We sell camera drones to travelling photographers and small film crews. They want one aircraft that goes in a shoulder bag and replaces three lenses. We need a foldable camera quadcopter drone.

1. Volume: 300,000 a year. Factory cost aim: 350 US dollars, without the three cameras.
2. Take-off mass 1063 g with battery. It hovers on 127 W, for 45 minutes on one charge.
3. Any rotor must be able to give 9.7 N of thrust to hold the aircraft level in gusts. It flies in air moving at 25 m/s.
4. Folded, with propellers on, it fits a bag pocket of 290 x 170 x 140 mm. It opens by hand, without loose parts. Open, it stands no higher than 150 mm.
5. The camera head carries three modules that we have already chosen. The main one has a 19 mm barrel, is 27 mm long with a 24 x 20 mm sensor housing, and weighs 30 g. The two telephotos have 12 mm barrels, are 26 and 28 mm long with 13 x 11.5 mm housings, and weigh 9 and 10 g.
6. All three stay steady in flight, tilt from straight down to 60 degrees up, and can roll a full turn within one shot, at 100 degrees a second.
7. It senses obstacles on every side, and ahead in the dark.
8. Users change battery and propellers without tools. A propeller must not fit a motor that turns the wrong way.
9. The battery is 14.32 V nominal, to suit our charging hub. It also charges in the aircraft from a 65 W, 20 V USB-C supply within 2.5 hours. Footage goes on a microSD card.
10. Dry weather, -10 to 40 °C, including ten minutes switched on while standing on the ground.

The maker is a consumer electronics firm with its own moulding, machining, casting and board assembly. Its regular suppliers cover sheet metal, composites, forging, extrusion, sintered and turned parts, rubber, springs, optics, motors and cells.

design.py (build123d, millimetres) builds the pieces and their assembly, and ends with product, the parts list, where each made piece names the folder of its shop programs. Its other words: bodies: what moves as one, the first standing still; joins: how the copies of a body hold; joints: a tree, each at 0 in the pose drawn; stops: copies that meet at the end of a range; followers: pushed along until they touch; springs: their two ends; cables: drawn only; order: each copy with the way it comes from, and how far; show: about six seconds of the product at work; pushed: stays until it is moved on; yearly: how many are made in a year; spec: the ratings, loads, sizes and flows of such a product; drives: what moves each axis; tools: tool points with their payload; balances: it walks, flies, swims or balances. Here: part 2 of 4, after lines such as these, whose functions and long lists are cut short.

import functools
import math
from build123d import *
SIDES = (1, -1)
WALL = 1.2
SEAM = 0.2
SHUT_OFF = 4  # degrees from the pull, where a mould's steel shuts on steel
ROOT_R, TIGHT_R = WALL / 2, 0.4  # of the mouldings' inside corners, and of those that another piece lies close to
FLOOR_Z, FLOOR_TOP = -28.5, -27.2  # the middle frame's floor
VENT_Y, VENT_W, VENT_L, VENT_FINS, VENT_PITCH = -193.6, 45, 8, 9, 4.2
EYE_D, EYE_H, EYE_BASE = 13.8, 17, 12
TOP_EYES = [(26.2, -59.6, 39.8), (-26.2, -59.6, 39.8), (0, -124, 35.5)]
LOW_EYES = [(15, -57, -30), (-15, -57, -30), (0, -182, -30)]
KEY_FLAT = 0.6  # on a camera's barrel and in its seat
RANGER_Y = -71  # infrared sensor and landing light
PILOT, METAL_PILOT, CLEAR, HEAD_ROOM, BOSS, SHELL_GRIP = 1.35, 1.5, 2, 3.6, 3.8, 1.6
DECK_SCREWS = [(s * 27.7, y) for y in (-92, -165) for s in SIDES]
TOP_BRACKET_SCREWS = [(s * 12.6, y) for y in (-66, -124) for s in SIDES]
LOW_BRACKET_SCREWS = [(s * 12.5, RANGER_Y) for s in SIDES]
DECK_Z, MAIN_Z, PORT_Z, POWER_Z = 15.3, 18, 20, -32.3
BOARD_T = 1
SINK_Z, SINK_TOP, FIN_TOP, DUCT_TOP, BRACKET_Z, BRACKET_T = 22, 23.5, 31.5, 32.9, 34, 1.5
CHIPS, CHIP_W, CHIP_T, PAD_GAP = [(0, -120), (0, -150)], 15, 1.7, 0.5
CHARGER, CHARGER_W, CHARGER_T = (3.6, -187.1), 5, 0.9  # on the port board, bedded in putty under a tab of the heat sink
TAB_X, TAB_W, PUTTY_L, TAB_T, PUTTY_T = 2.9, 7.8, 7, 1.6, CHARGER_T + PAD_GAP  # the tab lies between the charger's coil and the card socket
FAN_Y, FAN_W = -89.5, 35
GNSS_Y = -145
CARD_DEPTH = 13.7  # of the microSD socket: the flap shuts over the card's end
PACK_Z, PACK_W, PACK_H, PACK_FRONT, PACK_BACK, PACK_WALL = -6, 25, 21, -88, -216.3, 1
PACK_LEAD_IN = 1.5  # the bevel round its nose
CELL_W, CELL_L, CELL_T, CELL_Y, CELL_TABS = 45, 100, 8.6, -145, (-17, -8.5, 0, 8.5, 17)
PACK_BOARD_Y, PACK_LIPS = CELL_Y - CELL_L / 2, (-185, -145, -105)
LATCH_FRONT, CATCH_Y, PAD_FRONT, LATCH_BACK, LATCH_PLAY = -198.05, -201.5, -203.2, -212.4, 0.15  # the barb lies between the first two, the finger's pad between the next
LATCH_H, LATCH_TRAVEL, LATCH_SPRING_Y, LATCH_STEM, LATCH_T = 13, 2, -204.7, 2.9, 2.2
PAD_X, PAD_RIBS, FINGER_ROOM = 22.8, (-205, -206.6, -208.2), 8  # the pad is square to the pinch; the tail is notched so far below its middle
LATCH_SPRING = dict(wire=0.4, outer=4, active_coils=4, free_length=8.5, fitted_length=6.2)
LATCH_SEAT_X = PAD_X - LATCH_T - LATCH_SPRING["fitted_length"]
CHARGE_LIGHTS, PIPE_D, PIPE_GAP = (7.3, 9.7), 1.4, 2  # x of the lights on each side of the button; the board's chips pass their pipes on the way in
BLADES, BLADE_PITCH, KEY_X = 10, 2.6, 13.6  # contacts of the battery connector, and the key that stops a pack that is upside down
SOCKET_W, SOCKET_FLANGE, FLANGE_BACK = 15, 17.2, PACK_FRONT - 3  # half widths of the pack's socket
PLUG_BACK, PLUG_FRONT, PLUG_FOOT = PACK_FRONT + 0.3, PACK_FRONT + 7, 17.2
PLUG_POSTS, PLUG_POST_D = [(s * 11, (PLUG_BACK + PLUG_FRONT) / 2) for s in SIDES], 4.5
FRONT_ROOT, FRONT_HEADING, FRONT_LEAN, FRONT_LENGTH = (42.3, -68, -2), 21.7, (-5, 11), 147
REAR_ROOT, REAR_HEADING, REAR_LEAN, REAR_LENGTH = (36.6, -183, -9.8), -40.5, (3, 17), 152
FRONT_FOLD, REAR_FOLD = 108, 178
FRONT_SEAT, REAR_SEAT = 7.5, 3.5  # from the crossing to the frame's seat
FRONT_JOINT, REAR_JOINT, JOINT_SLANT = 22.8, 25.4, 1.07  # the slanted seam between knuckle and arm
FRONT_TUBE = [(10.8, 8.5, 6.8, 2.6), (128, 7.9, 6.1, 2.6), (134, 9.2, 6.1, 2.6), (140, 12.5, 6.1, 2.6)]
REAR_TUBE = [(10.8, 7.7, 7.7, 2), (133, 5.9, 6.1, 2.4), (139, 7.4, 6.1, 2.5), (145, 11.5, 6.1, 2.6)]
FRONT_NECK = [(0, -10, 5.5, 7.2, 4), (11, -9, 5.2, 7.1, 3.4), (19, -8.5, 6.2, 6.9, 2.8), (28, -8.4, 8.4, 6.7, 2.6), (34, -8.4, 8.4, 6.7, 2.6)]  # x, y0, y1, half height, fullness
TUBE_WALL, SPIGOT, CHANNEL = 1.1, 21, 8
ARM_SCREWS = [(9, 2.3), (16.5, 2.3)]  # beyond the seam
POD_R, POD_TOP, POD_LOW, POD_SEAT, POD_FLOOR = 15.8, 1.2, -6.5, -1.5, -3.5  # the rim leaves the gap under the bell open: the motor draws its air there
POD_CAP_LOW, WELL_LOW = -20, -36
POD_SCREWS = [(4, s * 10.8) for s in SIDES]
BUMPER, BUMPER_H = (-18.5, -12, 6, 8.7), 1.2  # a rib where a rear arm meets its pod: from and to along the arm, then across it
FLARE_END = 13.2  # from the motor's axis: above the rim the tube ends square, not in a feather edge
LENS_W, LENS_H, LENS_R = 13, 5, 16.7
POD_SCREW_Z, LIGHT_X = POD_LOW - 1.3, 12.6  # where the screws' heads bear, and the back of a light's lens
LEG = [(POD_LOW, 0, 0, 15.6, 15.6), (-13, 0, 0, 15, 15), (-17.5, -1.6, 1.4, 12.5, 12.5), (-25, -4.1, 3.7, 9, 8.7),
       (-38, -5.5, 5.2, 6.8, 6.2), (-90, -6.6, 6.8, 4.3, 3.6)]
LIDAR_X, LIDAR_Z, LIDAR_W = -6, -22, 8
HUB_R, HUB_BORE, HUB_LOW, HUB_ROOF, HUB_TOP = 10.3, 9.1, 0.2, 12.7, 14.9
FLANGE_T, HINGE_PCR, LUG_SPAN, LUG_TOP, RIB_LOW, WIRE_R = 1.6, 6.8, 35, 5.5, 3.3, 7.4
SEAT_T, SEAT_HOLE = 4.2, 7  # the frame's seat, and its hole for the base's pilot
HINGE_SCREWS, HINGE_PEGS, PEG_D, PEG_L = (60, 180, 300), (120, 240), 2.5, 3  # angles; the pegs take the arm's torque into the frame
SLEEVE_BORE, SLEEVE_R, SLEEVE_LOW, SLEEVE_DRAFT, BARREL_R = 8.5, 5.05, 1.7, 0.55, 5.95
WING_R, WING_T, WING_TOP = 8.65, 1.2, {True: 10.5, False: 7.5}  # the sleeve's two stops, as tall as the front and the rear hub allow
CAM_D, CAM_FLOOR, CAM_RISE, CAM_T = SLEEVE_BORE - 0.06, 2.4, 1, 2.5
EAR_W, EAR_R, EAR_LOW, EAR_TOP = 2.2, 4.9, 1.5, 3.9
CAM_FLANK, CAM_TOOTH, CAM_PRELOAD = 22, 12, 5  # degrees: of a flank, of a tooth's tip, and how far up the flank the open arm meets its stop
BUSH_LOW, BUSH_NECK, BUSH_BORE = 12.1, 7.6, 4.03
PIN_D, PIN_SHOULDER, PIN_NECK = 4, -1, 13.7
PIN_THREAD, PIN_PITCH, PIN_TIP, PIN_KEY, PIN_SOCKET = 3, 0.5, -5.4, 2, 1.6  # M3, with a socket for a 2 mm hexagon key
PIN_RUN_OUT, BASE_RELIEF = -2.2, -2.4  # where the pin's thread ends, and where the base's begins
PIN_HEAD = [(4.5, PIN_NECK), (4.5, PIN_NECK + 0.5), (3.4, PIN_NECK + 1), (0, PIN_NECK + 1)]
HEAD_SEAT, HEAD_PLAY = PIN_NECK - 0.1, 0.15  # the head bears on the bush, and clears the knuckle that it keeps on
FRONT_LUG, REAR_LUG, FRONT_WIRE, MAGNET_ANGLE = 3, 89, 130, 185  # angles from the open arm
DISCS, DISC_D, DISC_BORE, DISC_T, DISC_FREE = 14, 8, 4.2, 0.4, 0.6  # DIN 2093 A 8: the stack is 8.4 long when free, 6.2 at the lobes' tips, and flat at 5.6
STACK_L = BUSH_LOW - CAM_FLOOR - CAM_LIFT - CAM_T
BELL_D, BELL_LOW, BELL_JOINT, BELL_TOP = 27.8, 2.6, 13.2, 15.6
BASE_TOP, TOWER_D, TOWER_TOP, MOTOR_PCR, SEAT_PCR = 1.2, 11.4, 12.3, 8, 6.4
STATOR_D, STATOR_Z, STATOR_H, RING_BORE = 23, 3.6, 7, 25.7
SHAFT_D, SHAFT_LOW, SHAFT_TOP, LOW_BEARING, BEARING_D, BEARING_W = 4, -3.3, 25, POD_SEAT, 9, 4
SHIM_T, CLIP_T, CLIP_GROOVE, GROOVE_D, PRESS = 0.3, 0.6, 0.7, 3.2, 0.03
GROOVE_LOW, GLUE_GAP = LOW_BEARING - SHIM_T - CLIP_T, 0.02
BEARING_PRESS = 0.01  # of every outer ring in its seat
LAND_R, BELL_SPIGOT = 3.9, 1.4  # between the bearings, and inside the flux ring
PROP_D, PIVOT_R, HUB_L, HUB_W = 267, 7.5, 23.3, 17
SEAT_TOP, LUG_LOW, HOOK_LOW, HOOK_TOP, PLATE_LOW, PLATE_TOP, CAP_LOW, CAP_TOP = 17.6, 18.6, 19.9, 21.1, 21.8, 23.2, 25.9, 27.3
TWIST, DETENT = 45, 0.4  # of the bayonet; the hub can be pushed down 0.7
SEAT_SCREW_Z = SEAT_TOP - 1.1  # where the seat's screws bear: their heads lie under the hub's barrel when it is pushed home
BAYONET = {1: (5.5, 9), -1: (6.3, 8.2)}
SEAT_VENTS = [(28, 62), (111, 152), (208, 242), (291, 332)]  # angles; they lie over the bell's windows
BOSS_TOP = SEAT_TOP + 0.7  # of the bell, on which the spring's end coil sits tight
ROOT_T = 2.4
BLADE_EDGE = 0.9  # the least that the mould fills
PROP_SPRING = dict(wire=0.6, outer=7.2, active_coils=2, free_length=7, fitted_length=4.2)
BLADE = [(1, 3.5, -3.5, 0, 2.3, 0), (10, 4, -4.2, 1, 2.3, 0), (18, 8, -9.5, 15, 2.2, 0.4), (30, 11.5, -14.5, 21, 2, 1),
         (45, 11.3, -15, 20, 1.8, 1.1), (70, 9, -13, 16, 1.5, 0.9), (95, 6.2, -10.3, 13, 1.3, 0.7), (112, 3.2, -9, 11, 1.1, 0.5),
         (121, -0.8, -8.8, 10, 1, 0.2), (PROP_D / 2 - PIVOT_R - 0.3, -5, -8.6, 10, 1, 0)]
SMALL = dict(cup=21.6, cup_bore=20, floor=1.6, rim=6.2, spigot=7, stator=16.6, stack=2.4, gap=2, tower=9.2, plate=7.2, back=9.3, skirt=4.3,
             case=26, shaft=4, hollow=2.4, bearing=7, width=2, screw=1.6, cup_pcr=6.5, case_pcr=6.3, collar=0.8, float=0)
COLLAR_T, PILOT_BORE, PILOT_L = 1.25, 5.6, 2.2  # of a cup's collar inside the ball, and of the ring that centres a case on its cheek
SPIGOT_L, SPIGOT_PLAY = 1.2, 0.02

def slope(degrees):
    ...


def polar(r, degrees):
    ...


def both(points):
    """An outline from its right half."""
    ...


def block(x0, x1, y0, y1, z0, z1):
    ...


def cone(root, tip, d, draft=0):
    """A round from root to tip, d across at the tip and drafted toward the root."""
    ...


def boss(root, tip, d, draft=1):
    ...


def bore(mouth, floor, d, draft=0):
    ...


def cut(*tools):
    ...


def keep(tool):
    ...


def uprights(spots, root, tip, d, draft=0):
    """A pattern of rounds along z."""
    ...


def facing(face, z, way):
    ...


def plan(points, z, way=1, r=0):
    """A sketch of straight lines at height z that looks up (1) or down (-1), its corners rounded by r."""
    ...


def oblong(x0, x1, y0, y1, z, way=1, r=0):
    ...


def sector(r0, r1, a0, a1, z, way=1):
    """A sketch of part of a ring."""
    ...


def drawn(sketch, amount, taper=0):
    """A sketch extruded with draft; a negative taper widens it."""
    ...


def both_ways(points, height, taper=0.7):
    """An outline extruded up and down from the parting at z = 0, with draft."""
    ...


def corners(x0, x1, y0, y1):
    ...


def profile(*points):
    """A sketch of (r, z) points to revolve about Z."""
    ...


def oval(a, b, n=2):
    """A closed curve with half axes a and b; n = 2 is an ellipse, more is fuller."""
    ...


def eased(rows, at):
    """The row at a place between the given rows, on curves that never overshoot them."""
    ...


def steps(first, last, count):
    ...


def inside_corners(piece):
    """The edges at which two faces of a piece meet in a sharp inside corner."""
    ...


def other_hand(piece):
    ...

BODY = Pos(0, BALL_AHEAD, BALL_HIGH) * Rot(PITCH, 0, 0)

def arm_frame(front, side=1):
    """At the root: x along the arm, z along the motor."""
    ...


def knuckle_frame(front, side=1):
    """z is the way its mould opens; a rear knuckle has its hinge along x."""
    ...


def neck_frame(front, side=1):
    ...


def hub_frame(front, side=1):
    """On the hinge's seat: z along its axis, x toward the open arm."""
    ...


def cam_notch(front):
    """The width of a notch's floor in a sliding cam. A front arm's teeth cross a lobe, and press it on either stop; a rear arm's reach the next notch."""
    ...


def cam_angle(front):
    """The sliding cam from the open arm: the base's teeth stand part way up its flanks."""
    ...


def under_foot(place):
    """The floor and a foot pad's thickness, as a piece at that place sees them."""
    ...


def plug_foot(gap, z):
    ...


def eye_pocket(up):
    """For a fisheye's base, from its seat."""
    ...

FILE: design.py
def make_heat_sink(stock=0):
    with BuildPart() as sink:
        extrude(oblong(-21.5, 21.5, -180, -62.5, SINK_Z, 1, 3), SINK_TOP - SINK_Z)
        for x, y in DECK_SCREWS:
            extrude(oblong(math.copysign(17, x), x + math.copysign(2.6, x), y - 2.6, y + 2.6, SINK_Z, 1, 2.5), SINK_TOP - SINK_Z)
            boss((x, y, SINK_Z), (x, y, MAIN_Z + BOARD_T), 4.7, 2)
        for x, y in CHIPS:
            extrude(Pos(x, y) * oblong(-8, 8, -8, 8, SINK_Z, -1, 1.5), SINK_Z - MAIN_Z - BOARD_T - CHIP_T - PAD_GAP + stock)
        extrude(oblong(TAB_X - TAB_W / 2, TAB_X + TAB_W / 2, CHARGER[1] - PUTTY_L / 2, -177, PORT_Z + BOARD_T + PUTTY_T, 1, 0.7), TAB_T)
        for k in range(VENT_FINS):
            x = (k - (VENT_FINS - 1) / 2) * VENT_PITCH
            add(drawn(oblong(x - 0.8, x + 0.8, -179, -109, SINK_TOP, 1, 0.7), FIN_TOP - SINK_TOP, 2))
        for x, y in TOP_BRACKET_SCREWS:
            boss((x, y, SINK_TOP), (x, y, BRACKET_Z), BOSS, 2)
        if not stock:
            for x, y in DECK_SCREWS:
                bore((x, y, MAIN_Z), (x, y, SINK_TOP + 1), CLEAR)
            for x, y in TOP_BRACKET_SCREWS:
                bore((x, y, BRACKET_Z + 1), (x, y, BRACKET_Z - 5), METAL_PILOT)
    return sink.part


def make_air_duct():
    with BuildPart() as duct:
        add(drawn(oblong(-20.9, 20.9, -184, -108, SINK_TOP), DUCT_TOP - SINK_TOP, 1.5))
        add(drawn(oblong(-19.7, 19.7, -190, -100, SINK_TOP), FIN_TOP + 0.2 - SINK_TOP, 1.5), mode=Mode.SUBTRACT)
        fillet(inside_corners(duct.part), ROOT_R)
        for x, y in TOP_BRACKET_SCREWS[2:]:
            bore((x, y, FIN_TOP), (x, y, BRACKET_Z), 4.5)
    return duct.part


def eye_seat(x, y, z, root, up):
    boss((x, y, root), (x, y, z + up * 0.8), EYE_BASE + 2.3, 2)
    cut(Pos(x, y, z) * eye_pocket(up))


def make_upper_bracket(drilled=True):
    top = BRACKET_Z + BRACKET_T
    with BuildPart() as bracket:
        outline = [(27, -54.5), (27, -65), (15.4, -72), (15.4, -128), (11.5, -134), (11.5, GNSS_Y - 11.5)]
        add(drawn(plan(both(outline), BRACKET_Z, 1, 1.5), BRACKET_T, 2))
        cut(drawn(oblong(-11, 11, -115, -71, BRACKET_Z - 1, 1, 3), 4, -2))  # the blower breathes through it
        for x, y, z in TOP_EYES:
            eye_seat(x, y, z, BRACKET_Z, 1)
            bore((x, y, BRACKET_Z - 1), (x, y, z + 1), 8, 3)
        for x, y in TOP_BRACKET_SCREWS if drilled else ():
            bore((x, y, BRACKET_Z - 1), (x, y, top + 1), CLEAR)
    return bracket.part


def make_lower_bracket(drilled=True):
    with BuildPart() as bracket:
        extrude(plan(both([(15, -52), (15.3, RANGER_Y - 4.5)]), FLOOR_Z, -1, 1.5), BRACKET_T)
        for x, y, z in LOW_EYES[:2]:
            eye_seat(x, y, z, FLOOR_Z, -1)
            bore((x, y, FLOOR_Z + 1), (x, y, z - 1), 8, 3)
        for x, y in LOW_BRACKET_SCREWS if drilled else ():
            bore((x, y, FLOOR_Z + 1), (x, y, FLOOR_Z - 3), CLEAR)
    return bracket.part


def make_brick(w, length, h, r=0.5):
    """A bought module that is a plain box, standing on z = 0."""
    with BuildPart() as brick:
        with BuildSketch():
            RectangleRounded(w, length, r)
        extrude(amount=h)
    return brick.part


def make_charger():
    return make_brick(CHARGER_W, CHARGER_W, CHARGER_T, 0.2)


def make_charger_pad():
    """Putty, as it spreads over the charger and the copper round it."""
    with BuildPart() as pad:
        add(Pos(TAB_X - CHARGER[0], 0) * make_brick(TAB_W, PUTTY_L, PUTTY_T, 0.7))
        cut(make_charger())
    return pad.part


def make_fisheye():
    with BuildPart() as camera:
        r = EYE_D / 2
        revolve(profile((0, 0), (EYE_BASE / 2, 0), (EYE_BASE / 2, 3), (r, 4), (r, 13.4), (5.7, 14.6), (2.2, 14.6), (1.4, 13), (0, 13)), Axis.Z)
        cut(block(-r, r, EYE_BASE / 2 - KEY_FLAT, r, 0, 2))
    return camera.part


def make_lens(d, rise):
    """A front lens, standing on z = 0."""
    with BuildPart() as lens:
        with BuildSketch(Plane.XZ):
            with BuildLine():
                Polyline((0, rise), (0, 0), (d / 2, 0))
                TangentArc((0, rise), (d / 2, 0), tangent=(1, 0))
            make_face()
        revolve(axis=Axis.Z)
    return lens.part


def make_blower():
    with BuildPart() as blower:
        add(make_brick(FAN_W, FAN_W, 8, 3))
        bore((0, 1, 9), (0, 1, 1), 27)
        add(block(-15.5, 15.5, -FAN_W, -5, 1, 7), mode=Mode.SUBTRACT)  # outlet
        boss((0, 1, 1), (0, 1, 7), 13, 0)
        with Locations((0, 1, 4.5)), PolarLocations(9.2, 19):
            Box(6.5, 0.5, 4.5, rotation=(0, 0, 20))
    return blower.part


def make_satellite_module():
    with BuildPart() as module:
        add(make_brick(22, 22, 1.4, 1))
        extrude(oblong(-10, 10, -10, 10, 1.4, 1, 2), 3.6)
        boss((0, 1.5, 5), (0, 1.5, 5.3), 2, 0)
    return module.part


def make_usb_socket():
    """USB Type-C receptacle: its mouth, 8.34 x 2.56, lies at y = 0."""
    with BuildPart() as socket:
        with BuildSketch(Plane.XZ):
            with Locations((0, 1.6)):
                SlotOverall(8.94, 3.2)
        extrude(amount=-7.3)
        with BuildSketch(Plane.XZ):
            with Locations((0, 1.6)):
                SlotOverall(8.34, 2.56)
                Rectangle(6.7, 0.7, mode=Mode.SUBTRACT)
        extrude(amount=-6.2, mode=Mode.SUBTRACT)
    return socket.part


def make_card_socket():
    """For a microSD card, 11 x 15 x 1; its mouth lies at y = 0."""
    with BuildPart() as socket:
        add(block(-6.3, 6.3, 0, CARD_DEPTH + 1, 0, 1.8))
        add(block(-5.6, 5.6, -1, CARD_DEPTH, 0.4, 1.5), mode=Mode.SUBTRACT)
    return socket.part


def contact_places():
    return [(k - (BLADES - 1) / 2) * BLADE_PITCH for k in range(BLADES)]


def make_blade_connector():
    """Its foot stands in the frame's floor and its posts in the battery cage, so the solder takes none of the battery's push and pull."""
    with BuildPart() as plug:
        add(block(-SOCKET_W, SOCKET_W, PLUG_BACK, PLUG_FRONT, POWER_Z, PACK_Z + 5))
        extrude(plug_foot(0, POWER_Z), FLOOR_TOP - POWER_Z)
        top = DECK_Z + WALL + 0.1
        add(uprights(PLUG_POSTS, PACK_Z, top, PLUG_POST_D) + uprights(PLUG_POSTS, top, top + 0.8, PLUG_POST_D - 1.6, 45))
        for x in contact_places():
            add(block(x - 0.35, x + 0.35, PACK_FRONT - 3.8, PACK_FRONT + 1, PACK_Z - 2.5, PACK_Z + 2.5))
        add(block(KEY_X - 0.6, KEY_X + 0.6, PACK_FRONT - 4.5, PACK_FRONT + 1, PACK_Z - 2.5, PACK_Z + 2.5))
    return plug.part


# ======================================================================================== Battery, about its middle plane

def pack_body(wall):
    w, back, top = PACK_W - wall, PACK_BACK + wall, PACK_H - wall
    with BuildPart() as body:
        add(drawn(oblong(-w, w, back, PACK_FRONT - wall, 0), top, 0.7))
        fillet(body.edges().filter_by(Axis.Y).group_by(Axis.Z)[-1], 3.8 - wall)
        for side in SIDES:  # the tail's corners, and its top and bottom, are bevelled
            corner = [(w + 3, -205 + wall * 0.4), (15.3 - wall * 0.4, back - 3.5), (w + 3, back - 3.5)]
            cut(drawn(plan([(side * x, y) for x, y in corner], -1), PACK_H + 2, -1))
        bevel = [(-207.8 + wall * 0.4, top), (back - 3, PACK_H - 11 - wall * 0.4), (back - 3, 30), (-207.8 + wall * 0.4, 30)]
        extrude(Plane.YZ * plan(bevel, -30), 60, mode=Mode.SUBTRACT)
        nose, lead = PACK_FRONT - wall, PACK_LEAD_IN - wall * 0.4  # its nose finds the tunnel
        for side in SIDES:
            cut(drawn(plan([(side * x, y) for x, y in ((w + lead, nose - 4 * lead), (w + lead, nose + 2 * lead), (w - 2 * lead, nose + 2 * lead))], -1), PACK_H + 2, -0.7))
        extrude(Plane.YZ * plan([(nose - 4 * lead, top + lead), (nose + 2 * lead, top - 2 * lead), (nose + 2 * lead, top + lead)], -30), 60, mode=Mode.SUBTRACT)
    return body.part


def pack_notches(gap=0):
    """For the latches' barbs, pads and stems, the socket, the button and the four charge lights."""
    top = LATCH_H / 2 + 0.1 + gap
    windows = ((22.5, CATCH_Y - LATCH_PLAY, LATCH_FRONT + LATCH_PLAY - 0.05), (16, LATCH_BACK - LATCH_PLAY + 0.05, PAD_FRONT))
    spans = [(side * x, side * 27, y0 - gap, y1 + gap) for x, y0, y1 in windows for side in SIDES]
    notches = [drawn(oblong(*span, top, -1), top + 1, -0.6) for span in spans]
    notches.append(drawn(oblong(-SOCKET_W - 0.05 - gap, SOCKET_W + 0.05 + gap, PACK_FRONT - 2, PACK_FRONT + 1, 4.05 + gap, -1), 5, -0.6))
    rounds = [(0, -1, 2, 8.3), (0, 2, 5, 3.3), *((side * x, -1, 2, PIPE_D + 0.2) for x in CHARGE_LIGHTS for side in SIDES)]
    notches += [cone((side * (LATCH_SEAT_X - 2), LATCH_SPRING_Y, 0), (side * (LATCH_SEAT_X + 1), LATCH_SPRING_Y, 0), LATCH_STEM + 0.25 + 2 * gap) for side in SIDES]
    return notches + [cone((x, PACK_BACK + y0, 0), (x, PACK_BACK + y1, 0), d + 2 * gap) for x, y0, y1, d in rounds]


def make_battery_shell():
    """Both halves are the same piece: the lip of each enters the other."""
    inner = PACK_W - PACK_WALL
    with BuildPart() as room:
        add(pack_body(PACK_WALL))
        for side in SIDES:
            ribs = [(LATCH_SEAT_X - 1.3, LATCH_SEAT_X, LATCH_SPRING_Y - 3.3, LATCH_SPRING_Y + 3.3),  # seats the latch's spring and guides its stem
                    (inner - 3.6 - LATCH_TRAVEL, inner - 2.3 - LATCH_TRAVEL, CATCH_Y, LATCH_FRONT - 0.8),  # the latch's inner stop
                    (21.1, 26, LATCH_FRONT + LATCH_PLAY + 0.05, PACK_BOARD_Y - BOARD_T - 0.6),  # behind the board; the latch slides along it
                    (SOCKET_FLANGE + 0.2, SOCKET_FLANGE + 1.3, FLANGE_BACK - 1, PACK_FRONT),  # these two shut the socket's flange in
                    (SOCKET_W + 0.2, SOCKET_FLANGE + 1.3, FLANGE_BACK - 1.2, FLANGE_BACK - 0.1)]
            for x0, x1, y0, y1 in ribs:
                add(drawn(oblong(side * x0, side * x1, y0, y1, 0), PACK_H, -0.55), mode=Mode.SUBTRACT)
        add(drawn(oblong(-6, 6, PACK_BACK + 3, PACK_BACK + 4, 0), PACK_H, -0.55), mode=Mode.SUBTRACT)  # guides the button
        cut(*(drawn(oblong(inner - 0.95, inner + 2, y - 3.8, y + 3.8, 0), PACK_H, -0.55) for y in PACK_LIPS))  # carry the lips
    with BuildPart() as shell:
        add(pack_body(0))
        add(room.part, mode=Mode.SUBTRACT)
        fillet(inside_corners(shell.part), TIGHT_R)
        add([block(inner - 0.95, inner - 0.05, y - 3.7, y + 3.7, -1.2, 0.1) for y in PACK_LIPS])
        cut(*pack_notches())
    return shell.part


def make_battery_latch():
    """It slides between the rib at its front and the window's edge at its back, and its stem in the spring's seat. A fingertip hooks the lip behind the ribs."""
    wall, back = PACK_W - PACK_WALL - 0.05, PAD_X - LATCH_T
    barb = [(wall - 2.25, LATCH_FRONT), (PACK_W - 0.2, LATCH_FRONT), (PACK_W + 1.9, CATCH_Y + 0.7), (PACK_W + 1.9, CATCH_Y), (wall, CATCH_Y), (wall, PAD_FRONT + 0.1), (PAD_X, PAD_FRONT - 0.6)]
    ribs = [(PAD_X + high, y + along) for y in PAD_RIBS for high, along in ((0, 0.55), (0.35, 0.2), (0.35, -0.2), (0, -0.55))]
    lip = [(PAD_X, LATCH_BACK + 2.2), (PAD_X + 0.7, LATCH_BACK + 0.8), (PAD_X + 0.7, LATCH_BACK), (back - LATCH_TRAVEL, LATCH_BACK), (back - LATCH_TRAVEL, LATCH_BACK + 1.3)]
    outline = [*barb, *ribs, *lip, (back, LATCH_BACK + 2.2), (back, CATCH_Y - 0.7), (wall - 2.25, CATCH_Y - 0.4)]
    with BuildPart() as latch:
        add(both_ways(outline, LATCH_H / 2, 0.6))
        boss((back + 0.7, LATCH_SPRING_Y, 0), (LATCH_SEAT_X - 1.4, LATCH_SPRING_Y, 0), LATCH_STEM, 0)
    return latch.part


def make_battery_button():
    """z runs from its face into the pack."""
    reach = PACK_BOARD_Y - BOARD_T - PACK_BACK - 2.6
    with BuildPart() as button:
        revolve(profile((0, 0), (3.7, 0), (4, 0.3), (4, 1.3), (5, 1.3), (5, 2.3), (1.5, 2.3), (1.3, reach), (0, reach)), Axis.Z)
    return button.part


def make_light_guide():
    """Two pipes from the board's charge lights to the tail, and a bar that lies against the wall."""
    with BuildPart() as guide:
        for x in CHARGE_LIGHTS:
            boss((x, PACK_BACK, 0), (x, PACK_BOARD_Y - BOARD_T - PIPE_GAP, 0), PIPE_D, 0)
        add(both_ways(corners(CHARGE_LIGHTS[0] - 0.85, CHARGE_LIGHTS[1] + 0.85, PACK_BACK + PACK_WALL + 0.03, PACK_BACK + PACK_WALL + 1.4), 2))
    return guide.part


def make_tact_switch():
    with BuildPart() as switch:
        add(make_brick(4.5, 4.5, 1.8))
        bore((0, 0, 2), (0, 0, 0.8), 2.46)
    return switch.part


def make_pack_socket():
    with BuildPart() as socket:
        add(block(-SOCKET_W, SOCKET_W, PACK_FRONT - 5.7, PACK_FRONT - 0.1, -4, 4))
        add(block(-SOCKET_FLANGE, SOCKET_FLANGE, FLANGE_BACK, PACK_FRONT - 1.15, -5.5, 5.5))
        for x in contact_places():
            add(block(x - 0.38, x + 0.38, PACK_FRONT - 5, PACK_FRONT + 1, -2.8, 2.8), mode=Mode.SUBTRACT)
        cut(block(KEY_X - 0.8, KEY_X + 0.8, PACK_FRONT - 5, PACK_FRONT + 1, -2.8, 2.8))
    return socket.part


def make_cell():
    with BuildPart() as cell:
        with BuildSketch(Plane.XZ):
            RectangleRounded(CELL_W, CELL_T, 2.6)
        extrude(amount=CELL_L / 2, both=True)
    return cell.part


def make_ring(outer, inner, height):
    """A plain ring on z = 0: a shim, a bearing's ring, a coil spring."""
    with BuildPart() as ring:
        with BuildSketch():
            Circle(outer / 2)
            Circle(inner / 2, mode=Mode.SUBTRACT)
        extrude(amount=height)
    return ring.part


def make_disc(d, height):
    with BuildPart() as disc:
        Cylinder(d / 2, height, align=(Align.CENTER, Align.CENTER, Align.MIN))
    return disc.part


def make_spring(sizes):
    return make_ring(sizes["outer"], sizes["outer"] - 2 * sizes["wire"], sizes["fitted_length"])


def make_hinge_spring():
    """Disc springs that face up and down in turn, as fitted."""
    pitch, inner, outer, land = STACK_L / DISCS, DISC_BORE / 2, DISC_D / 2, 0.15
    dished = pitch - DISC_T
    outside = [p for k in range(1, DISCS, 2) for p in ((outer, k * pitch - dished), (inner + land, k * pitch), (outer, k * pitch + dished))]
    inside = [p for k in range(DISCS - 2, 0, -2) for p in ((inner, k * pitch + dished), (outer - land, k * pitch), (inner, k * pitch - dished))]
    with BuildPart() as stack:
        revolve(profile((inner, dished), (outer - land, 0), (outer, 0), *outside, (outer, STACK_L), (outer - land, STACK_L), (inner, STACK_L - dished), *inside), Axis.Z)
    return stack.part


def make_propeller_spring():
    return make_spring(PROP_SPRING)


def make_latch_spring():
    return make_spring(LATCH_SPRING)


def make_screw(d, length, pointed=True):
    """A pan head screw with a cross recess: thread-forming, or ISO 7045."""
    head, high = (1.9 * d, 0.83 * d) if pointed else (2 * d, 0.8 * d)
    tip = ((0.1 * d, -length), (d / 2, -length + 0.8 * d)) if pointed else ((0.38 * d, -length), (d / 2, -length + 0.12 * d))
    with BuildPart() as screw:
        revolve(profile((0, -length), *tip, (d / 2, 0), (head / 2, 0), (head / 2, 0.55 * high), (0.33 * head, high), (0, high)), Axis.Z)
        with Locations((0, 0, high)):
            for turn in (0, 90):
                Box(0.5 * head, 0.22 * d, high, rotation=(0, 0, turn), mode=Mode.SUBTRACT)
    return screw.part


# ======================================================================================== Hinges

def cam_teeth(width, z):
    """Two opposite teeth that stand on z along y, with helical flanks and tips so many degrees wide."""
    rings = [Wire.make_polygon([(*polar(r, turn), z + rise) for r, turn in ((1, -half), (12, -half), (12, half), (1, half))])
             for half, rise in ((width / 2 + CAM_FLANK, 0), (width / 2, CAM_RISE))]
    return [Rot(0, 0, turn) * Solid.make_loft(rings, ruled=True) for turn in (90, 270)]

def make_hinge_base(tapped=True):
    """The pin's shank stands in a socket, which takes its bending off the thread; the sleeve turns on the boss under the teeth."""
    pilot, socket, relief = SEAT_HOLE / 2 - 0.03, PIN_D / 2 + 0.03, PIN_THREAD / 2 + 0.05
    with BuildPart() as base:
        add(cam_teeth(CAM_TOOTH, CAM_FLOOR))
        keep(cone((0, 0, 0), (0, 0, 6), CAM_D - 0.3))
        revolve(profile((0, PIN_TIP), (pilot - 0.4, PIN_TIP), (pilot - 0.05, PIN_TIP + 0.4), (pilot, 0), (HUB_BORE - 0.1, 0), (HUB_BORE - 0.1, FLANGE_T - 0.3),
                        (HUB_BORE - 0.4, FLANGE_T), (CAM_D / 2, FLANGE_T), (CAM_D / 2, CAM_FLOOR), (0, CAM_FLOOR)), Axis.Z)
        for a0, a1 in ((19, LUG_SPAN), (-LUG_SPAN, -19)):  # the stops, either side of the leads
            add(drawn(sector(6.2, WING_R, a0, a1, FLANGE_T), LUG_TOP - FLANGE_T, 0.7))
        with Locations([polar(HINGE_PCR, a) for a in HINGE_PEGS]):
            add(Solid.revolve(profile((0, 0), (0, -PEG_L), (PEG_D / 2 - 0.35, -PEG_L), (PEG_D / 2 - 0.02, 0.4 - PEG_L), (PEG_D / 2 + 0.01, 0)), 360, Axis.Z))
        cut(*uprights([polar(HINGE_PCR, a) for a in HINGE_SCREWS], -1, 2, CLEAR - 0.1))
        extrude(oblong(WIRE_R - 1.7, 12, -1.7, 1.7, -1, 1, 1.6), 3, mode=Mode.SUBTRACT)
        revolve(profile((0, 6), (socket, 6), (socket, PIN_SHOULDER + socket - PIN_D / 2), (relief, PIN_SHOULDER + relief - PIN_D / 2), (relief, BASE_RELIEF), (0, BASE_RELIEF)),
                Axis.Z, mode=Mode.SUBTRACT)
        if tapped:
            bore((0, 0, 0), (0, 0, PIN_TIP - 1), PIN_THREAD)
    return base.part


def hinge_cam(front):
    """Its lobes end at z = 0; its ears slide in the sleeve's slots, beside the spring."""
    with BuildPart() as cam:
        with BuildSketch():
            Circle(CAM_D / 2)
        extrude(amount=CAM_T)
        cut(*cam_teeth(cam_notch(front), 0))
        with BuildSketch(Plane.XY.offset(EAR_LOW)):
            Circle(EAR_R)
            Rectangle(EAR_W, 3 * EAR_R, mode=Mode.INTERSECT)
        extrude(amount=EAR_TOP - EAR_LOW)
        bore((0, 0, 6), (0, 0, CAM_T), DISC_D + 0.3)
        bore((0, 0, -1), (0, 0, 4), PIN_D + 0.1)
    return cam.part


def make_front_cam():
    return hinge_cam(True)


def make_rear_cam():
    return hinge_cam(False)


def stop_faces(front):
    """The angle of each face that meets a lug of the base, and the way that lies behind it."""
    lug, fold, turn = (FRONT_LUG, FRONT_FOLD, -1) if front else (REAR_LUG, REAR_FOLD, 1)
    return (lug + turn * LUG_SPAN, turn), (lug - turn * (LUG_SPAN + fold), -turn)


def first_wing(front):
    return stop_faces(front)[0][0]


def sleeve_radius(z):
    return SLEEVE_R - (z - RIB_LOW) * slope(SLEEVE_DRAFT)


def sleeve_slots(front, gap=0):
    """They end where the cam's ears lie when the discs are free, and so keep cam and discs in."""
    low = BUSH_LOW - DISCS * DISC_FREE - CAM_T + EAR_LOW - gap
    return Rot(0, 0, cam_angle(front) - first_wing(front)) * drawn(oblong(-EAR_W / 2 - 0.03 - gap, EAR_W / 2 + 0.03 + gap, -6, 6, low), 12, -SLEEVE_DRAFT)


def hinge_sleeve(front, ground=True):
    """The cartridge's steel case. It takes the cam's torque, turns on the base's boss, and meets the base's lugs with its two wings, the first along x."""
    with BuildPart() as sleeve:
        revolve(profile((0, SLEEVE_LOW), (SLEEVE_R, SLEEVE_LOW), (SLEEVE_R, RIB_LOW), (sleeve_radius(HUB_ROOF), HUB_ROOF), (0, HUB_ROOF)), Axis.Z)
        for face, behind in stop_faces(front):
            add(Rot(0, 0, face - first_wing(front)) * drawn(oblong(4, WING_R, 0, behind * WING_T, RIB_LOW), WING_TOP[front] - RIB_LOW, SLEEVE_DRAFT))
        cut(sleeve_slots(front), cone((0, 0, HUB_ROOF), (0, 0, SLEEVE_LOW), *((SLEEVE_BORE,) if ground else (SLEEVE_BORE - 0.4, SLEEVE_DRAFT))))
    return sleeve.part


def make_front_sleeve():
    return hinge_sleeve(True)


def make_right_rear_sleeve():
    return hinge_sleeve(False)


def make_left_rear_sleeve():
    return other_hand(hinge_sleeve(False))


def make_hinge_bush(stock=0):
    """It shuts the sleeve, seats the discs, and turns on the pin under its head."""
    r, neck, hole = (SLEEVE_BORE + PRESS) / 2, BUSH_NECK / 2, BUSH_BORE / 2
    with BuildPart() as bush:
        revolve(profile((hole - stock, BUSH_LOW), (r - 0.1, BUSH_LOW), (r + stock, BUSH_LOW + 0.1 + stock), (r + stock, HUB_ROOF), (neck, HUB_ROOF), (neck, PIN_NECK),
                        (hole + 0.35, PIN_NECK), (hole - stock, PIN_NECK - 0.35 - stock)), Axis.Z)
    return bush.part


def make_hinge_pin():
    """Its cone finds the way through the discs, and seats in the base."""
    r = PIN_THREAD / 2
    with BuildPart() as pin:
        revolve(profile((0, PIN_TIP), (r - 0.25, PIN_TIP), (r, PIN_TIP + 0.3), (r, PIN_SHOULDER + r - PIN_D / 2), (PIN_D / 2, PIN_SHOULDER),
                        (PIN_D / 2, PIN_NECK), *PIN_HEAD), Axis.Z)
        with BuildSketch(Plane.XY.offset(PIN_HEAD[-1][1])):
            RegularPolygon(PIN_KEY / 2, 6, major_radius=False)
        extrude(amount=-PIN_SOCKET, mode=Mode.SUBTRACT)
    return pin.part


def hub_room(front):
    """The inside of a knuckle's hub, from its seat: a barrel that grips the sleeve, a ring room for the leads, and a rib behind each of the sleeve's wings."""
    ceiling = ((HUB_BORE - 0.2, 12.6), (8, HUB_TOP - WALL), (BARREL_R + 0.1, HUB_TOP - WALL)) if front else ((HUB_BORE - 0.1, 7.3), (7.1, 11.6), (BARREL_R + 0.1, 11.6))
    seat, neck = [(sleeve_radius(z) - PRESS / 2, z) for z in (RIB_LOW + 0.3, HUB_ROOF)], BUSH_NECK / 2 + 0.05
    with BuildPart() as room:
        revolve(profile((0, -1), (HUB_BORE + 0.03, -1), *ceiling, (BARREL_R, RIB_LOW), (SLEEVE_R + 0.15, RIB_LOW), *seat, (neck, HUB_ROOF), (neck, HUB_TOP + 0.5), (0, HUB_TOP + 0.5)), Axis.Z)
        for face, behind in stop_faces(front):
            add(Rot(0, 0, face) * drawn(oblong(4, 7, -behind * 0.06, behind * (WING_T + 0.3), RIB_LOW - 1), WING_TOP[front] + 1.1 - RIB_LOW, SLEEVE_DRAFT))
            cut(Rot(0, 0, face) * drawn(oblong(5.15, 10, behind * WING_T, behind * (WING_T + 1.5), RIB_LOW), 11, -SLEEVE_DRAFT))
        if not front:  # carries the magnet that switches the aircraft on
            cut(Rot(0, 0, MAGNET_ANGLE) * drawn(oblong(5.3, 10, -1.3, 1.3, LUG_TOP), 9, -0.6))
    return room.part


# ======================================================================================== Knuckles and arms, along x from the root

def tube(rows, wall, first, last, count=2):
    """An arm's outside between two places, or what lies a wall inside it."""
    (x0, *root), (x1, *tip) = rows[:2]
    sections = []
    for x in steps(first, last, count):
        t = (x - x0) / (x1 - x0)
        a, b, n = (p + (q - p) * t for p, q in zip(root, tip))
        draft = max(0, (x - x0) * slope(0.56) - (root[0] - a)) * bool(wall)  # the long core needs more taper than the outside has
        high = max(0, (x - x0) * slope(0.56) - (root[1] - b)) * bool(wall)
        sections.append(Plane.YZ.offset(x) * oval(a - wall - draft, b - wall - high, n))
    return Solid.make_loft(sections, ruled=True)


def flared_tube(rows):
    """The arm's outside, which flares into the pod."""
    (x0, *root), (x1, *tip) = rows[:2]
    line = [(x, *(p + (q - p) * (x - x0) / (x1 - x0) for p, q in zip(root, tip))) for x in (x0, x1 - 30, x1 - 10)]
    return Solid.make_loft([Plane.YZ.offset(x) * oval(*eased([*line, *rows[1:]], x)) for x in steps(x0, rows[-1][0], 27)])


def past_seam(front, gap):
    """All beyond the slanted seam, in the neck's frame."""
    x = (FRONT_JOINT if front else REAR_JOINT) + gap
    return drawn(plan([(x - 14 * JOINT_SLANT, -14), (200, -14), (200, 14), (x + 14 * JOINT_SLANT, 14)], -20), 40)


def arm_screws(front):
    """Where each screw's head bears on the arm, in the neck's frame."""
    joint, depth = (FRONT_JOINT, 6.5) if front else (REAR_JOINT, 7.3)
    return [(joint + x, y, -depth + x * 0.01) for x, y in ARM_SCREWS]


def neck_in(front, other):
    return other.inverse() * neck_frame(front)


def knuckle_channel(front, gap=0):
    """The leads' way along the neck, open below, in the neck's frame."""
    joint, half = FRONT_JOINT if front else REAR_JOINT, CHANNEL / 2 + 0.05 + gap
    with BuildPart() as channel:
        add(drawn(oblong((7.4 if front else 2) - gap, joint + SPIGOT + 2, -half, half, -9), 12.4 + gap, 1))
        if not gap:
            cut(*uprights(arm_screws(front), 5, -10, BOSS - 0.2, 0.6))
        if not front:
            cut(neck_frame(front).inverse() * hub_frame(front) * Rot(0, -90, 0) * Pos(0, 0, gap - 6.4) * Rot(0, 0.6, 0) * block(-30, 30, -30, 30, 0, 30))
    return channel.part


@functools.cache
def solid_knuckle(front):
    """A right knuckle before its hub is hollowed."""
    rows, joint = (FRONT_TUBE, FRONT_JOINT) if front else (REAR_TUBE, REAR_JOINT)
    to_neck, to_hub = neck_in(front, knuckle_frame(front)), knuckle_frame(front).inverse() * hub_frame(front)
    head = PIN_HEAD[0][0] + HEAD_PLAY
    with BuildPart() as neck:
        if front:
            rings = [(x, *eased(FRONT_NECK, x)) for x in steps(FRONT_NECK[0][0], FRONT_NECK[-1][0], 9)]
            loft([Face(Plane.YZ.offset(x) * Pos((y0 + y1) / 2, 0) * oval((y1 - y0) / 2, b, n)) for x, y0, y1, b, n in rings])
        else:
            add(tube(rows, 0, 1, joint + 10))
        cut(past_seam(front, 0))
        spigot = neck_in(front, arm_frame(front)).inverse() * tube(rows, TUBE_WALL + 0.08, joint - 9, joint + SPIGOT)
        add(spigot & past_seam(front, -1))
    with BuildPart() as knuckle:
        add(to_neck * neck.part)
        if front:
            add(to_hub * Solid.revolve(profile((0, HUB_LOW), (HUB_R - 0.1, HUB_LOW), (HUB_R + 0.05, FRONT_SEAT), (HUB_R - 0.1, 13.4), (9, HUB_TOP), (0, HUB_TOP)), 360, Axis.Z))
            cut(to_hub * cone((0, 0, HUB_TOP + 1), (0, 0, HEAD_SEAT), 2 * head, 2))  # the pin's head lies flush
        else:
            add(to_hub * Solid.revolve(profile((0, HUB_LOW), (HUB_R, HUB_LOW), (HUB_R, 7.6), (7.9, 12.7), (5.6, HEAD_SEAT), (0, HEAD_SEAT)), 360, Axis.Z))
            cut(to_hub * block(-30, 30, -30, 30, -10, HUB_LOW), to_hub * block(-head, head, -12, 12, HEAD_SEAT, HUB_TOP + 1))  # the neck clears the pin's head
        cut(to_neck * knuckle_channel(front), *(to_neck * hole for hole in uprights(arm_screws(front), -9, 0.5, PILOT)))
    return knuckle.part


@functools.cache
def knuckle(front):
    to_hub = knuckle_frame(front).inverse() * hub_frame(front)
    with BuildPart() as part:
        add(solid_knuckle(front))
        cut(to_hub * hub_room(front))
        if front:  # the leads come in from above, under the shell
            cut(to_hub * drawn(sector(BARREL_R + 0.15, 9, FRONT_WIRE - 28, FRONT_WIRE + 15, 12), 4))
    return part.part


def make_right_front_knuckle():
    return knuckle(True)


def make_left_front_knuckle():
    return other_hand(knuckle(True))


def make_right_rear_knuckle():
    return knuckle(False)


def make_left_rear_knuckle():
    return other_hand(knuckle(False))


def arm_length(front):
    return FRONT_LENGTH if front else REAR_LENGTH


def arm_core(front):
    """The hollow of an arm, which a long slide forms."""
    rows = FRONT_TUBE if front else REAR_TUBE
    return tube(rows, TUBE_WALL, rows[0][0] - 1, arm_length(front) - 16.5)


def motor_screws():
    return [polar(MOTOR_PCR, a) for a in (0, 120, 240)]


def lead_slot(gap=0):
    """The leads' way from the tube to motor and light. Its edges lean, as the mould's halves shut on each other there."""
    return drawn(oblong(-19.4 - gap, -10.6 + gap, -3 - gap, 3 + gap, POD_LOW - 3, 1, 1.4), 11.5 + gap, SHUT_OFF)


@functools.cache
def solid_arm(front):
    """A right arm before its tube is cored."""
    to_neck, pod = neck_in(front, arm_frame(front)), Pos(arm_length(front), 0, 0)
    rows = FRONT_TUBE if front else REAR_TUBE
    with BuildPart() as under_pod:
        revolve(profile((0, POD_LOW - 3), (POD_R - 1.3, POD_LOW - 3), (POD_R - 1.45, POD_FLOOR), (0, POD_FLOOR)), Axis.Z)
        fillet(under_pod.edges().sort_by(Axis.Z)[-1], ROOT_R)
        add(lead_slot())
        cut(*uprights(POD_SCREWS, POD_FLOOR + 1, POD_LOW - 4, BOSS, 1))
    with BuildPart() as seat:
        add(cone((0, 0, 9), (0, 0, POD_SEAT), BELL_D + 1, 2))
        fillet(seat.edges().sort_by(Axis.Z)[0], TIGHT_R)
    with BuildPart() as arm:
        add(flared_tube(rows))
        with BuildPart(mode=Mode.SUBTRACT):  # the root is cut on the slant, and a tongue covers the knuckle's channel
            add(block(0, 60, -13, 13, -12, 12))
            cut(to_neck * past_seam(front, SEAM), to_neck * block(rows[0][0] + 0.2, 60, -CHANNEL / 2 + 0.15, CHANNEL / 2 - 0.15, -12, -2))
        add([to_neck * cone((x, y, z + 2.2), (x, y, z), HEAD_ROOM + 1.2, 10) for x, y, z in arm_screws(front)])  # seats for the screws' heads
        add(pod * Solid.revolve(profile((0, POD_LOW), (POD_R - 0.2, POD_LOW), (POD_R, 0), (POD_R - 0.3, POD_TOP), (0, POD_TOP)), 360, Axis.Z))
        if not front:
            add(pod * both_ways(corners(*BUMPER), BUMPER_H, 2))
        cut(pod * drawn(oblong(-FLARE_END, 0, -POD_R, POD_R, POD_TOP), 9, -2))
        cut(pod * under_pod.part, pod * seat.part,
            *(pod * hole for hole in uprights(motor_screws(), POD_FLOOR - 1, 0, 2.2) + uprights([(0, 0)], POD_FLOOR - 1, 0, 8) + uprights(POD_SCREWS, POD_LOW - 1, 0, PILOT)),
            *(to_neck * cone((x, y, z - 3), (x, y, z), HEAD_ROOM - 0.2) for x, y, z in arm_screws(front)),
            *(to_neck * cone((x, y, z - 1), (x, y, z + 3), CLEAR) for x, y, z in arm_screws(front)))
    return arm.part


@functools.cache
def arm(front):
    with BuildPart() as part:
        add(solid_arm(front))
        cut(arm_core(front))
    return part.part


def make_right_front_arm():
    return arm(True)


def make_left_front_arm():
    return other_hand(arm(True))


def make_right_rear_arm():
    return arm(False)


def make_left_rear_arm():
    return other_hand(arm(False))


def pod_frame(front, side=1):
    return arm_frame(front, side) * Pos(arm_length(front), 0, 0)


# ---- Under the pods, about the motor's axis

def lens_notch(gap=0):
    half = LENS_W / 2 + gap
    return drawn(oblong(12, 19, -half, half, POD_LOW - LENS_H - 0.05 - gap), LENS_H + 2, -SHUT_OFF)


def pod_screw_wells():
    return uprights(POD_SCREWS, WELL_LOW, POD_SCREW_Z, HEAD_ROOM, 0.6) + uprights(POD_SCREWS, -9, POD_LOW + 1, CLEAR)


def pod_posts():
    """Round the wells, and tied to the wall."""
    r = HEAD_ROOM / 2 + 1
    return [drawn(oblong(x - r, x + r, y - math.copysign(r, y), 2 * y, POD_LOW + 3, -1, r - 0.1), POD_LOW + 3 - WELL_LOW, -0.6) for x, y in POD_SCREWS]


def leg_skin(wall):
    sections = []
    for share in steps(0, 1, 20):
        z = POD_LOW + 1 + wall + (LEG[-1][0] - POD_LOW - 1 - wall) * share ** 1.7
        x, y, a, b = eased(LEG, min(z, POD_LOW))
        steep = (eased(LEG, min(z + 1, POD_LOW))[2] - eased(LEG, min(z - 1, POD_LOW))[2]) / 2
        inset = wall * math.hypot(1, 1.5 * steep) + min(0, POD_LOW - z) * slope(1)
        sections.append(Pos(x, y, z) * oval(a - inset, b - inset))
    with BuildPart() as skin:
        add(Solid.make_loft(sections))
        cut(Pos(0, 0, wall) * under_foot(BODY * pod_frame(True)))
    return skin.part


def antenna_seat(side=1):
    """A flat inside the leg."""
    return Pos(-6.3, side * 3.3, -58) * Rot(-side * 85.9, 0, 0)


def lidar_window():
    return block(LIDAR_X - LIDAR_W / 2 - 0.05, LIDAR_X + LIDAR_W / 2 + 0.05, 5, 40, LIDAR_Z - LIDAR_W / 2 - 0.05, LIDAR_Z + LIDAR_W / 2 + 0.05)


@functools.cache
def leg():
    with BuildPart() as room:
        add(leg_skin(TUBE_WALL))
        cut(antenna_seat() * block(-9, 9, -23, 40, -6, 0), *pod_posts())
    with BuildPart() as part:
        add(leg_skin(0))
        cut(block(-20, 20, -20, 20, POD_LOW, 0))
        cut(room.part, lens_notch(), *pod_screw_wells())
    return part.part


def make_right_leg():
    with BuildPart() as part:
        add(leg())
        cut(lidar_window())
    return part.part


def make_left_leg():
    return other_hand(leg())


def pod_bowl(wall):
    r, low = POD_R - 0.2 - wall, POD_CAP_LOW + wall
    with BuildPart() as bowl:
        revolve(profile((0, POD_LOW + wall), (r, POD_LOW + wall), (r - 0.6, low), (0, low)), Axis.Z)
        fillet(bowl.edges().sort_by(Axis.Z)[0], 2.6 - wall)
    return bowl.part


def make_pod_cap():
    with BuildPart() as room:
        add(pod_bowl(TUBE_WALL))
        cut(*pod_posts())
    with BuildPart() as cap:
        add(pod_bowl(0))
        cut(room.part, lens_notch(), *pod_screw_wells())
    return cap.part


def make_light_lens():
    with BuildPart() as lens:
        half = LENS_W / 2 - 0.05  # its ends lean as the notch's do
        extrude(Plane.YZ * plan(both([(half, POD_LOW - LENS_H), (half + LENS_H * slope(SHUT_OFF), POD_LOW)]), LIGHT_X), LENS_R)
        keep(cone((0, 0, POD_LOW), (0, 0, POD_LOW - LENS_H), 2 * LENS_R - 0.8, 4))
        with BuildPart(mode=Mode.SUBTRACT):
            add(drawn(oblong(LIGHT_X - 1, 20, -LENS_W / 2 + 1.2, LENS_W / 2 - 1.2, POD_LOW + 1, -1), LENS_H + 2, 0.6))
            keep(cone((0, 0, POD_LOW + 1), (0, 0, POD_LOW - LENS_H - 1), 2 * LENS_R - 3.4, 4))
    return lens.part


def make_lidar():
    """It looks along the heading, past the leg's side."""
    with BuildPart() as lidar:
        half = LIDAR_W / 2
        extrude(plan([(-half, 5.5), (half, 5.5), (half, 13), (-half, 13 + LIDAR_W * slope(FRONT_HEADING))], -half, 1, 0.6), LIDAR_W)
    return lidar.part


# ======================================================================================== Rotor motors, about their axes

def seat_screws():
    return [polar(SEAT_PCR, a) for a in (0, 180)]


def make_motor_base(cast=False):
    """The bearing seats, the stator's seat and the threads are machined."""
    stock = 0.3 * cast
    tower = TOWER_D / 2 - GLUE_GAP
    with BuildPart() as base:
        r = BELL_D / 2
        revolve(profile((0, POD_SEAT), (r, POD_SEAT), (r - 0.1, BASE_TOP), (6.6, BASE_TOP), (6.5, STATOR_Z), (tower + stock * 1.8, STATOR_Z),
                        (tower + stock, TOWER_TOP), (0, TOWER_TOP)), Axis.Z)
        if cast:
            cut(cone((0, 0, POD_SEAT - 1), (0, 0, 6), 7, 2), cone((0, 0, TOWER_TOP + 1), (0, 0, 6), 7, 2))
        else:
            r, low, high = (BEARING_D - BEARING_PRESS) / 2, LOW_BEARING + BEARING_W, TOWER_TOP - BEARING_W
            revolve(profile((0, POD_SEAT), (r + 0.3, POD_SEAT), (r, POD_SEAT + 0.3), (r, low), (LAND_R, low), (LAND_R, high), (r, high), (r, TOWER_TOP - 0.3),
                            (r + 0.3, TOWER_TOP), (0, TOWER_TOP)), Axis.Z, mode=Mode.SUBTRACT)
            cut(*uprights(motor_screws(), POD_SEAT - 1, 2, 2))  # M2
        for turn in (60, 300):  # lighten it
            cut(drawn(sector(7.6, 12.2, turn - 36, turn + 36, POD_SEAT - 1), 5, -2))
        cut(drawn(oblong(-16, -7.6, -2.6, 2.6, POD_SEAT - 1, 1, 1), 5, -2))  # the leads
    return base.part


def make_stator(bore_d, d, stack, overhang, teeth=12):
    """A laminated star with a coil on each tooth; the stack stands on z = 0."""
    root, tip = bore_d / 2 + d * 0.05, d / 2
    with BuildPart() as stator:
        add(make_ring(2 * root, bore_d, stack))
        pitch = 360 / teeth
        wide = (root + 0.3) * slope(pitch / 2) - 0.1, (tip - 1) * slope(pitch / 2) - 0.25
        coil = drawn(plan([(root + 0.3, -wide[0]), (tip - 1, -wide[1]), (tip - 1, wide[1]), (root + 0.3, wide[0])], -overhang), stack + 2 * overhang)
        tooth = coil.fuse(block(root - 0.3, tip - 0.5, -0.6, 0.6, 0, stack), drawn(sector(tip - 0.7, tip, -pitch * 0.4, pitch * 0.4, 0), stack))
        with PolarLocations(0, teeth):
            add(tooth)
    return stator.part


def make_magnets(d, bore_d, height, poles=14):
    """A rotor ring with arc magnets of alternating polarity, standing on z = 0."""
    with BuildPart() as ring:
        add(make_ring(d, bore_d, height))
        with PolarLocations(bore_d / 2, poles):
            Box((d - bore_d) * 0.75, bore_d * 0.035, 3 * height, mode=Mode.SUBTRACT)
    return ring.part


def make_flux_ring():
    with BuildPart() as ring:
        r, inner = BELL_D / 2, RING_BORE / 2
        revolve(profile((inner, BELL_LOW), (r, BELL_LOW), (r, BELL_JOINT), (inner + 0.3, BELL_JOINT), (inner, BELL_JOINT - 0.3)), Axis.Z)
    return ring.part


def make_motor_bell(cast=False):
    stock = 0.3 * cast
    r, spigot, under = BELL_D / 2, RING_BORE / 2 - GLUE_GAP + stock, BELL_TOP - 2.4
    with BuildPart() as bell:
        revolve(profile((0, TOWER_TOP + SHIM_T), (3.6, TOWER_TOP + SHIM_T), (3.7, under), (11.6, under), (11.9, BELL_JOINT - BELL_SPIGOT), (spigot, BELL_JOINT - BELL_SPIGOT),
                        (spigot, BELL_JOINT - stock), (r, BELL_JOINT - stock), (r, BELL_JOINT + 0.8), (r - 2, BELL_TOP), (3.11, BELL_TOP), (3.03, BOSS_TOP),
                        (0, BOSS_TOP)), Axis.Z)
        for turn in (55, 125, 235, 305):  # cooling
            cut(drawn(sector(6, 11.3, turn - 24, turn + 24, under - 1), 4, -2))
        if not cast:
            bore((0, 0, 10), (0, 0, 20), SHAFT_D - PRESS)
            cut(*uprights(seat_screws(), 12, 17, 1.6))  # M1.6
    return bell.part


def make_motor_shaft():
    r, top = SHAFT_D / 2, GROOVE_LOW + CLIP_GROOVE
    with BuildPart() as shaft:
        revolve(profile((0, SHAFT_LOW), (r - 0.3, SHAFT_LOW), (r, SHAFT_LOW + 0.3), (r, GROOVE_LOW), (GROOVE_D / 2, GROOVE_LOW), (GROOVE_D / 2, top),
                        (r, top), (r, SHAFT_TOP - 0.5), (r - 0.5, SHAFT_TOP), (0, SHAFT_TOP)), Axis.Z)
    return shaft.part


def make_clip():
    """DIN 6799 for a groove of 3.2."""
    with BuildPart() as clip:
        add(make_ring(7, GROOVE_D, CLIP_T))
        extrude(plan([(0, -1.35), (1, -1.35), (4, -2.2), (4, 2.2), (1, 1.35), (0, 1.35)], -1), 3, mode=Mode.SUBTRACT)
    return clip.part


# ======================================================================================== Propellers, drawn for the anticlockwise hand

def propeller_seat(hand):
    """The motor drives the closed ends of its two hooks against the hub's lugs."""
    barrel, lug = BAYONET[hand]
    inner, wall = barrel + 0.3, lug + 0.2
    with BuildPart() as seat:
        add(cone((0, 0, BELL_TOP), (0, 0, SEAT_TOP), 21.6, 1))
        for turn in (90, 270):
            add([drawn(sector(wall, wall + 1.5, turn - 26, turn + 20, SEAT_TOP), HOOK_TOP - SEAT_TOP),
                 drawn(sector(inner, wall + 0.1, turn - 26, turn - 15.5, SEAT_TOP), HOOK_TOP - SEAT_TOP),
                 drawn(sector(inner, wall + 0.1, turn - 16, turn + 20, HOOK_LOW), HOOK_TOP - HOOK_LOW),
                 drawn(sector(inner, wall + 0.1, turn + 15.5, turn + 20, HOOK_LOW - DETENT), DETENT + 0.1)])  # the detent
            cut(drawn(sector(barrel, wall, turn - 15.5, turn + 22, BELL_TOP - 1), SEAT_TOP - BELL_TOP + 1))  # the mould reaches the hook through it
        cut(*(drawn(sector(6, 9.5, *span, BELL_TOP - 1), SEAT_TOP - BELL_TOP + 2) for span in SEAT_VENTS))
        bore((0, 0, 14), (0, 0, 19), 6.3)
        cut(*uprights(seat_screws(), SEAT_TOP + 1, SEAT_SCREW_Z, 3.5), *uprights(seat_screws(), 14, 18, 1.8))
    return seat.part


def make_anticlockwise_seat():
    return propeller_seat(1)


def make_clockwise_seat():
    return other_hand(propeller_seat(-1))


def hub_outline(z, way=1, less=0):
    return facing(Face(Wire([Edge.make_ellipse(HUB_L / 2 - less, HUB_W / 2 + 2.4 - less)])), z, way)


def pivots():
    return [polar(PIVOT_R, a) for a in (0, 180)]


def propeller_hub(hand):
    (barrel, lug), spring_top = BAYONET[hand], SEAT_TOP + PROP_SPRING["fitted_length"]
    with BuildPart() as hub:
        extrude(hub_outline(PLATE_LOW), PLATE_TOP - PLATE_LOW)
        for turn in (90, 270):  # the mould reaches the lugs through these
            cut(drawn(sector(barrel + 0.1, lug + 0.3, turn - 17, turn + 17, PLATE_LOW - 1), 4))
        add([cone((0, 0, PLATE_LOW), (0, 0, LUG_LOW), 2 * barrel, 1), *uprights(pivots(), PLATE_TOP, CAP_LOW, 4.1),
             *(drawn(sector(5, lug, turn - 15, turn + 15, LUG_LOW), HOOK_LOW - LUG_LOW) for turn in (90, 270))])
        bore((0, 0, LUG_LOW - 1), (0, 0, spring_top), PROP_SPRING["outer"] + 0.7, 1)
        cut(cone((0, 0, 20), (0, 0, 25), SHAFT_D + 0.1), *uprights(pivots(), 21, 27, 2.05))
    return hub.part


def make_anticlockwise_hub():
    return propeller_hub(1)


def make_clockwise_hub():
    return propeller_hub(-1)


def make_propeller_cap():
    with BuildPart() as cap:
        loft([hub_outline(CAP_LOW), hub_outline(CAP_LOW + 0.8, 1, 0.1), hub_outline(CAP_TOP + 0.9, 1, 2.2)], ruled=True)
        with Locations((0, 0, CAP_TOP + 0.9)):
            add(make_lens(10.6, 1.2))
        cut(*uprights(pivots(), 30, CAP_TOP, 3.7), *uprights(pivots(), 25, 28, 2.05), cone((0, 0, 25), (0, 0, CAP_TOP + 0.4), 8, 3))
    return cap.part


def blade_line(x):
    """Points along the middle of the blade's section at x, from the trailing edge forward, each with the half thickness there."""
    lead, trail, angle, thick, camber = eased(BLADE, x)
    full = max(0, (10 - x) / 9) * 0.8
    shares = ((0, 0.1 + full), (0.25, 0.62 + full / 3), (0.5, 0.93), (0.72, 1), (0.9, 0.72 + full / 4), (1, 0.2 + full * 0.9))
    return [(y := trail + (lead - trail) * t, y * slope(angle) + camber * 4 * t * (1 - t), max(BLADE_EDGE / 2, thick * share / 2)) for t, share in shares]


def blade_stations():
    """Closer together at root and tip."""
    return [BLADE[0][0] + (BLADE[-1][0] - BLADE[0][0]) * ((1 - math.cos(math.pi * t)) / 4 + t / 2) for t in steps(0, 1, 22)]


@functools.cache
def make_anticlockwise_blade():
    """About its pivot, along x; its leading edge is on +y."""
    sections = []
    for x in blade_stations():
        top, under = (Edge.make_spline([Vector(x, y, z + up * half) for y, z, half in blade_line(x)], parameters=list(range(6))) for up in SIDES)
        sections.append(Face(Wire([top, Edge.make_line(top @ 1, under @ 1), under.reversed(), Edge.make_line(under @ 0, top @ 0)])))
    with BuildPart() as blade:
        loft(sections)
        boss((0, 0, -ROOT_T / 2), (0, 0, ROOT_T / 2), 8.2, 0)
        bore((0, 0, -2), (0, 0, 2), 4.3)
    return blade.part


def make_clockwise_blade():
    return other_hand(make_anticlockwise_blade())


def make_rivet():
    """As set, through cap and hub."""
    grip = CAP_TOP - PLATE_LOW
    with BuildPart() as rivet:
        revolve(profile((0, 1.2), (1.1, 0.85), (1.75, 0), (1, 0), (1, -grip), (1.75, -grip), (1.1, -grip - 0.85), (0, -grip - 1.2)), Axis.Z)
    return rivet.part


# ======================================================================================== Gimbal

def cup_screws(size):
    return [polar(size["cup_pcr"], a) for a in (0, 180)]


def case_screws(size):
    return [polar(size["case_pcr"], a) for a in (0, 120, 240)]


def lead_hole(size):
    return polar(size["case_pcr"] + 1, 180)


def make_rotor_cup(size=SMALL):
    r, inner, spigot, shaft = size["cup"] / 2, size["cup_bore"] / 2, size["spigot"] / 2 - SPIGOT_PLAY, (size["shaft"] - PRESS) / 2
    with BuildPart() as cup:
        revolve(profile((shaft, -SPIGOT_L), (spigot - 0.3, -SPIGOT_L), (spigot, -SPIGOT_L + 0.3), (spigot, 0), (r, 0), (r, size["rim"]),
                        (inner, size["rim"]), (inner, size["floor"]), (shaft, size["floor"])), Axis.Z)
        if size["collar"]:  # it lies against the ball's wall, and sets how far the cup stands out
            add(make_ring(2 * (r + size["collar"]), 2 * inner, COLLAR_T))
        cut(*uprights(cup_screws(size), -1, 3, size["screw"]))
    return cup.part


def bearing_levels(size):
    return size["gap"], size["back"] - 1.1 - size["width"]


def make_gimbal_shaft(size=SMALL):
    """Hollow for the harness. Its head bears on the outer bearing's inner ring, and its tip is pressed into the cup."""
    r, hole, head = size["shaft"] / 2, size["hollow"] / 2, bearing_levels(size)[1] + size["width"] + size["float"]
    with BuildPart() as shaft:
        revolve(profile((hole, -SPIGOT_L), (r - 0.2, -SPIGOT_L), (r, -SPIGOT_L + 0.2), (r, head), (r + 0.6, head), (r + 0.6, head + 0.8), (hole, head + 0.8)), Axis.Z)
    return shaft.part
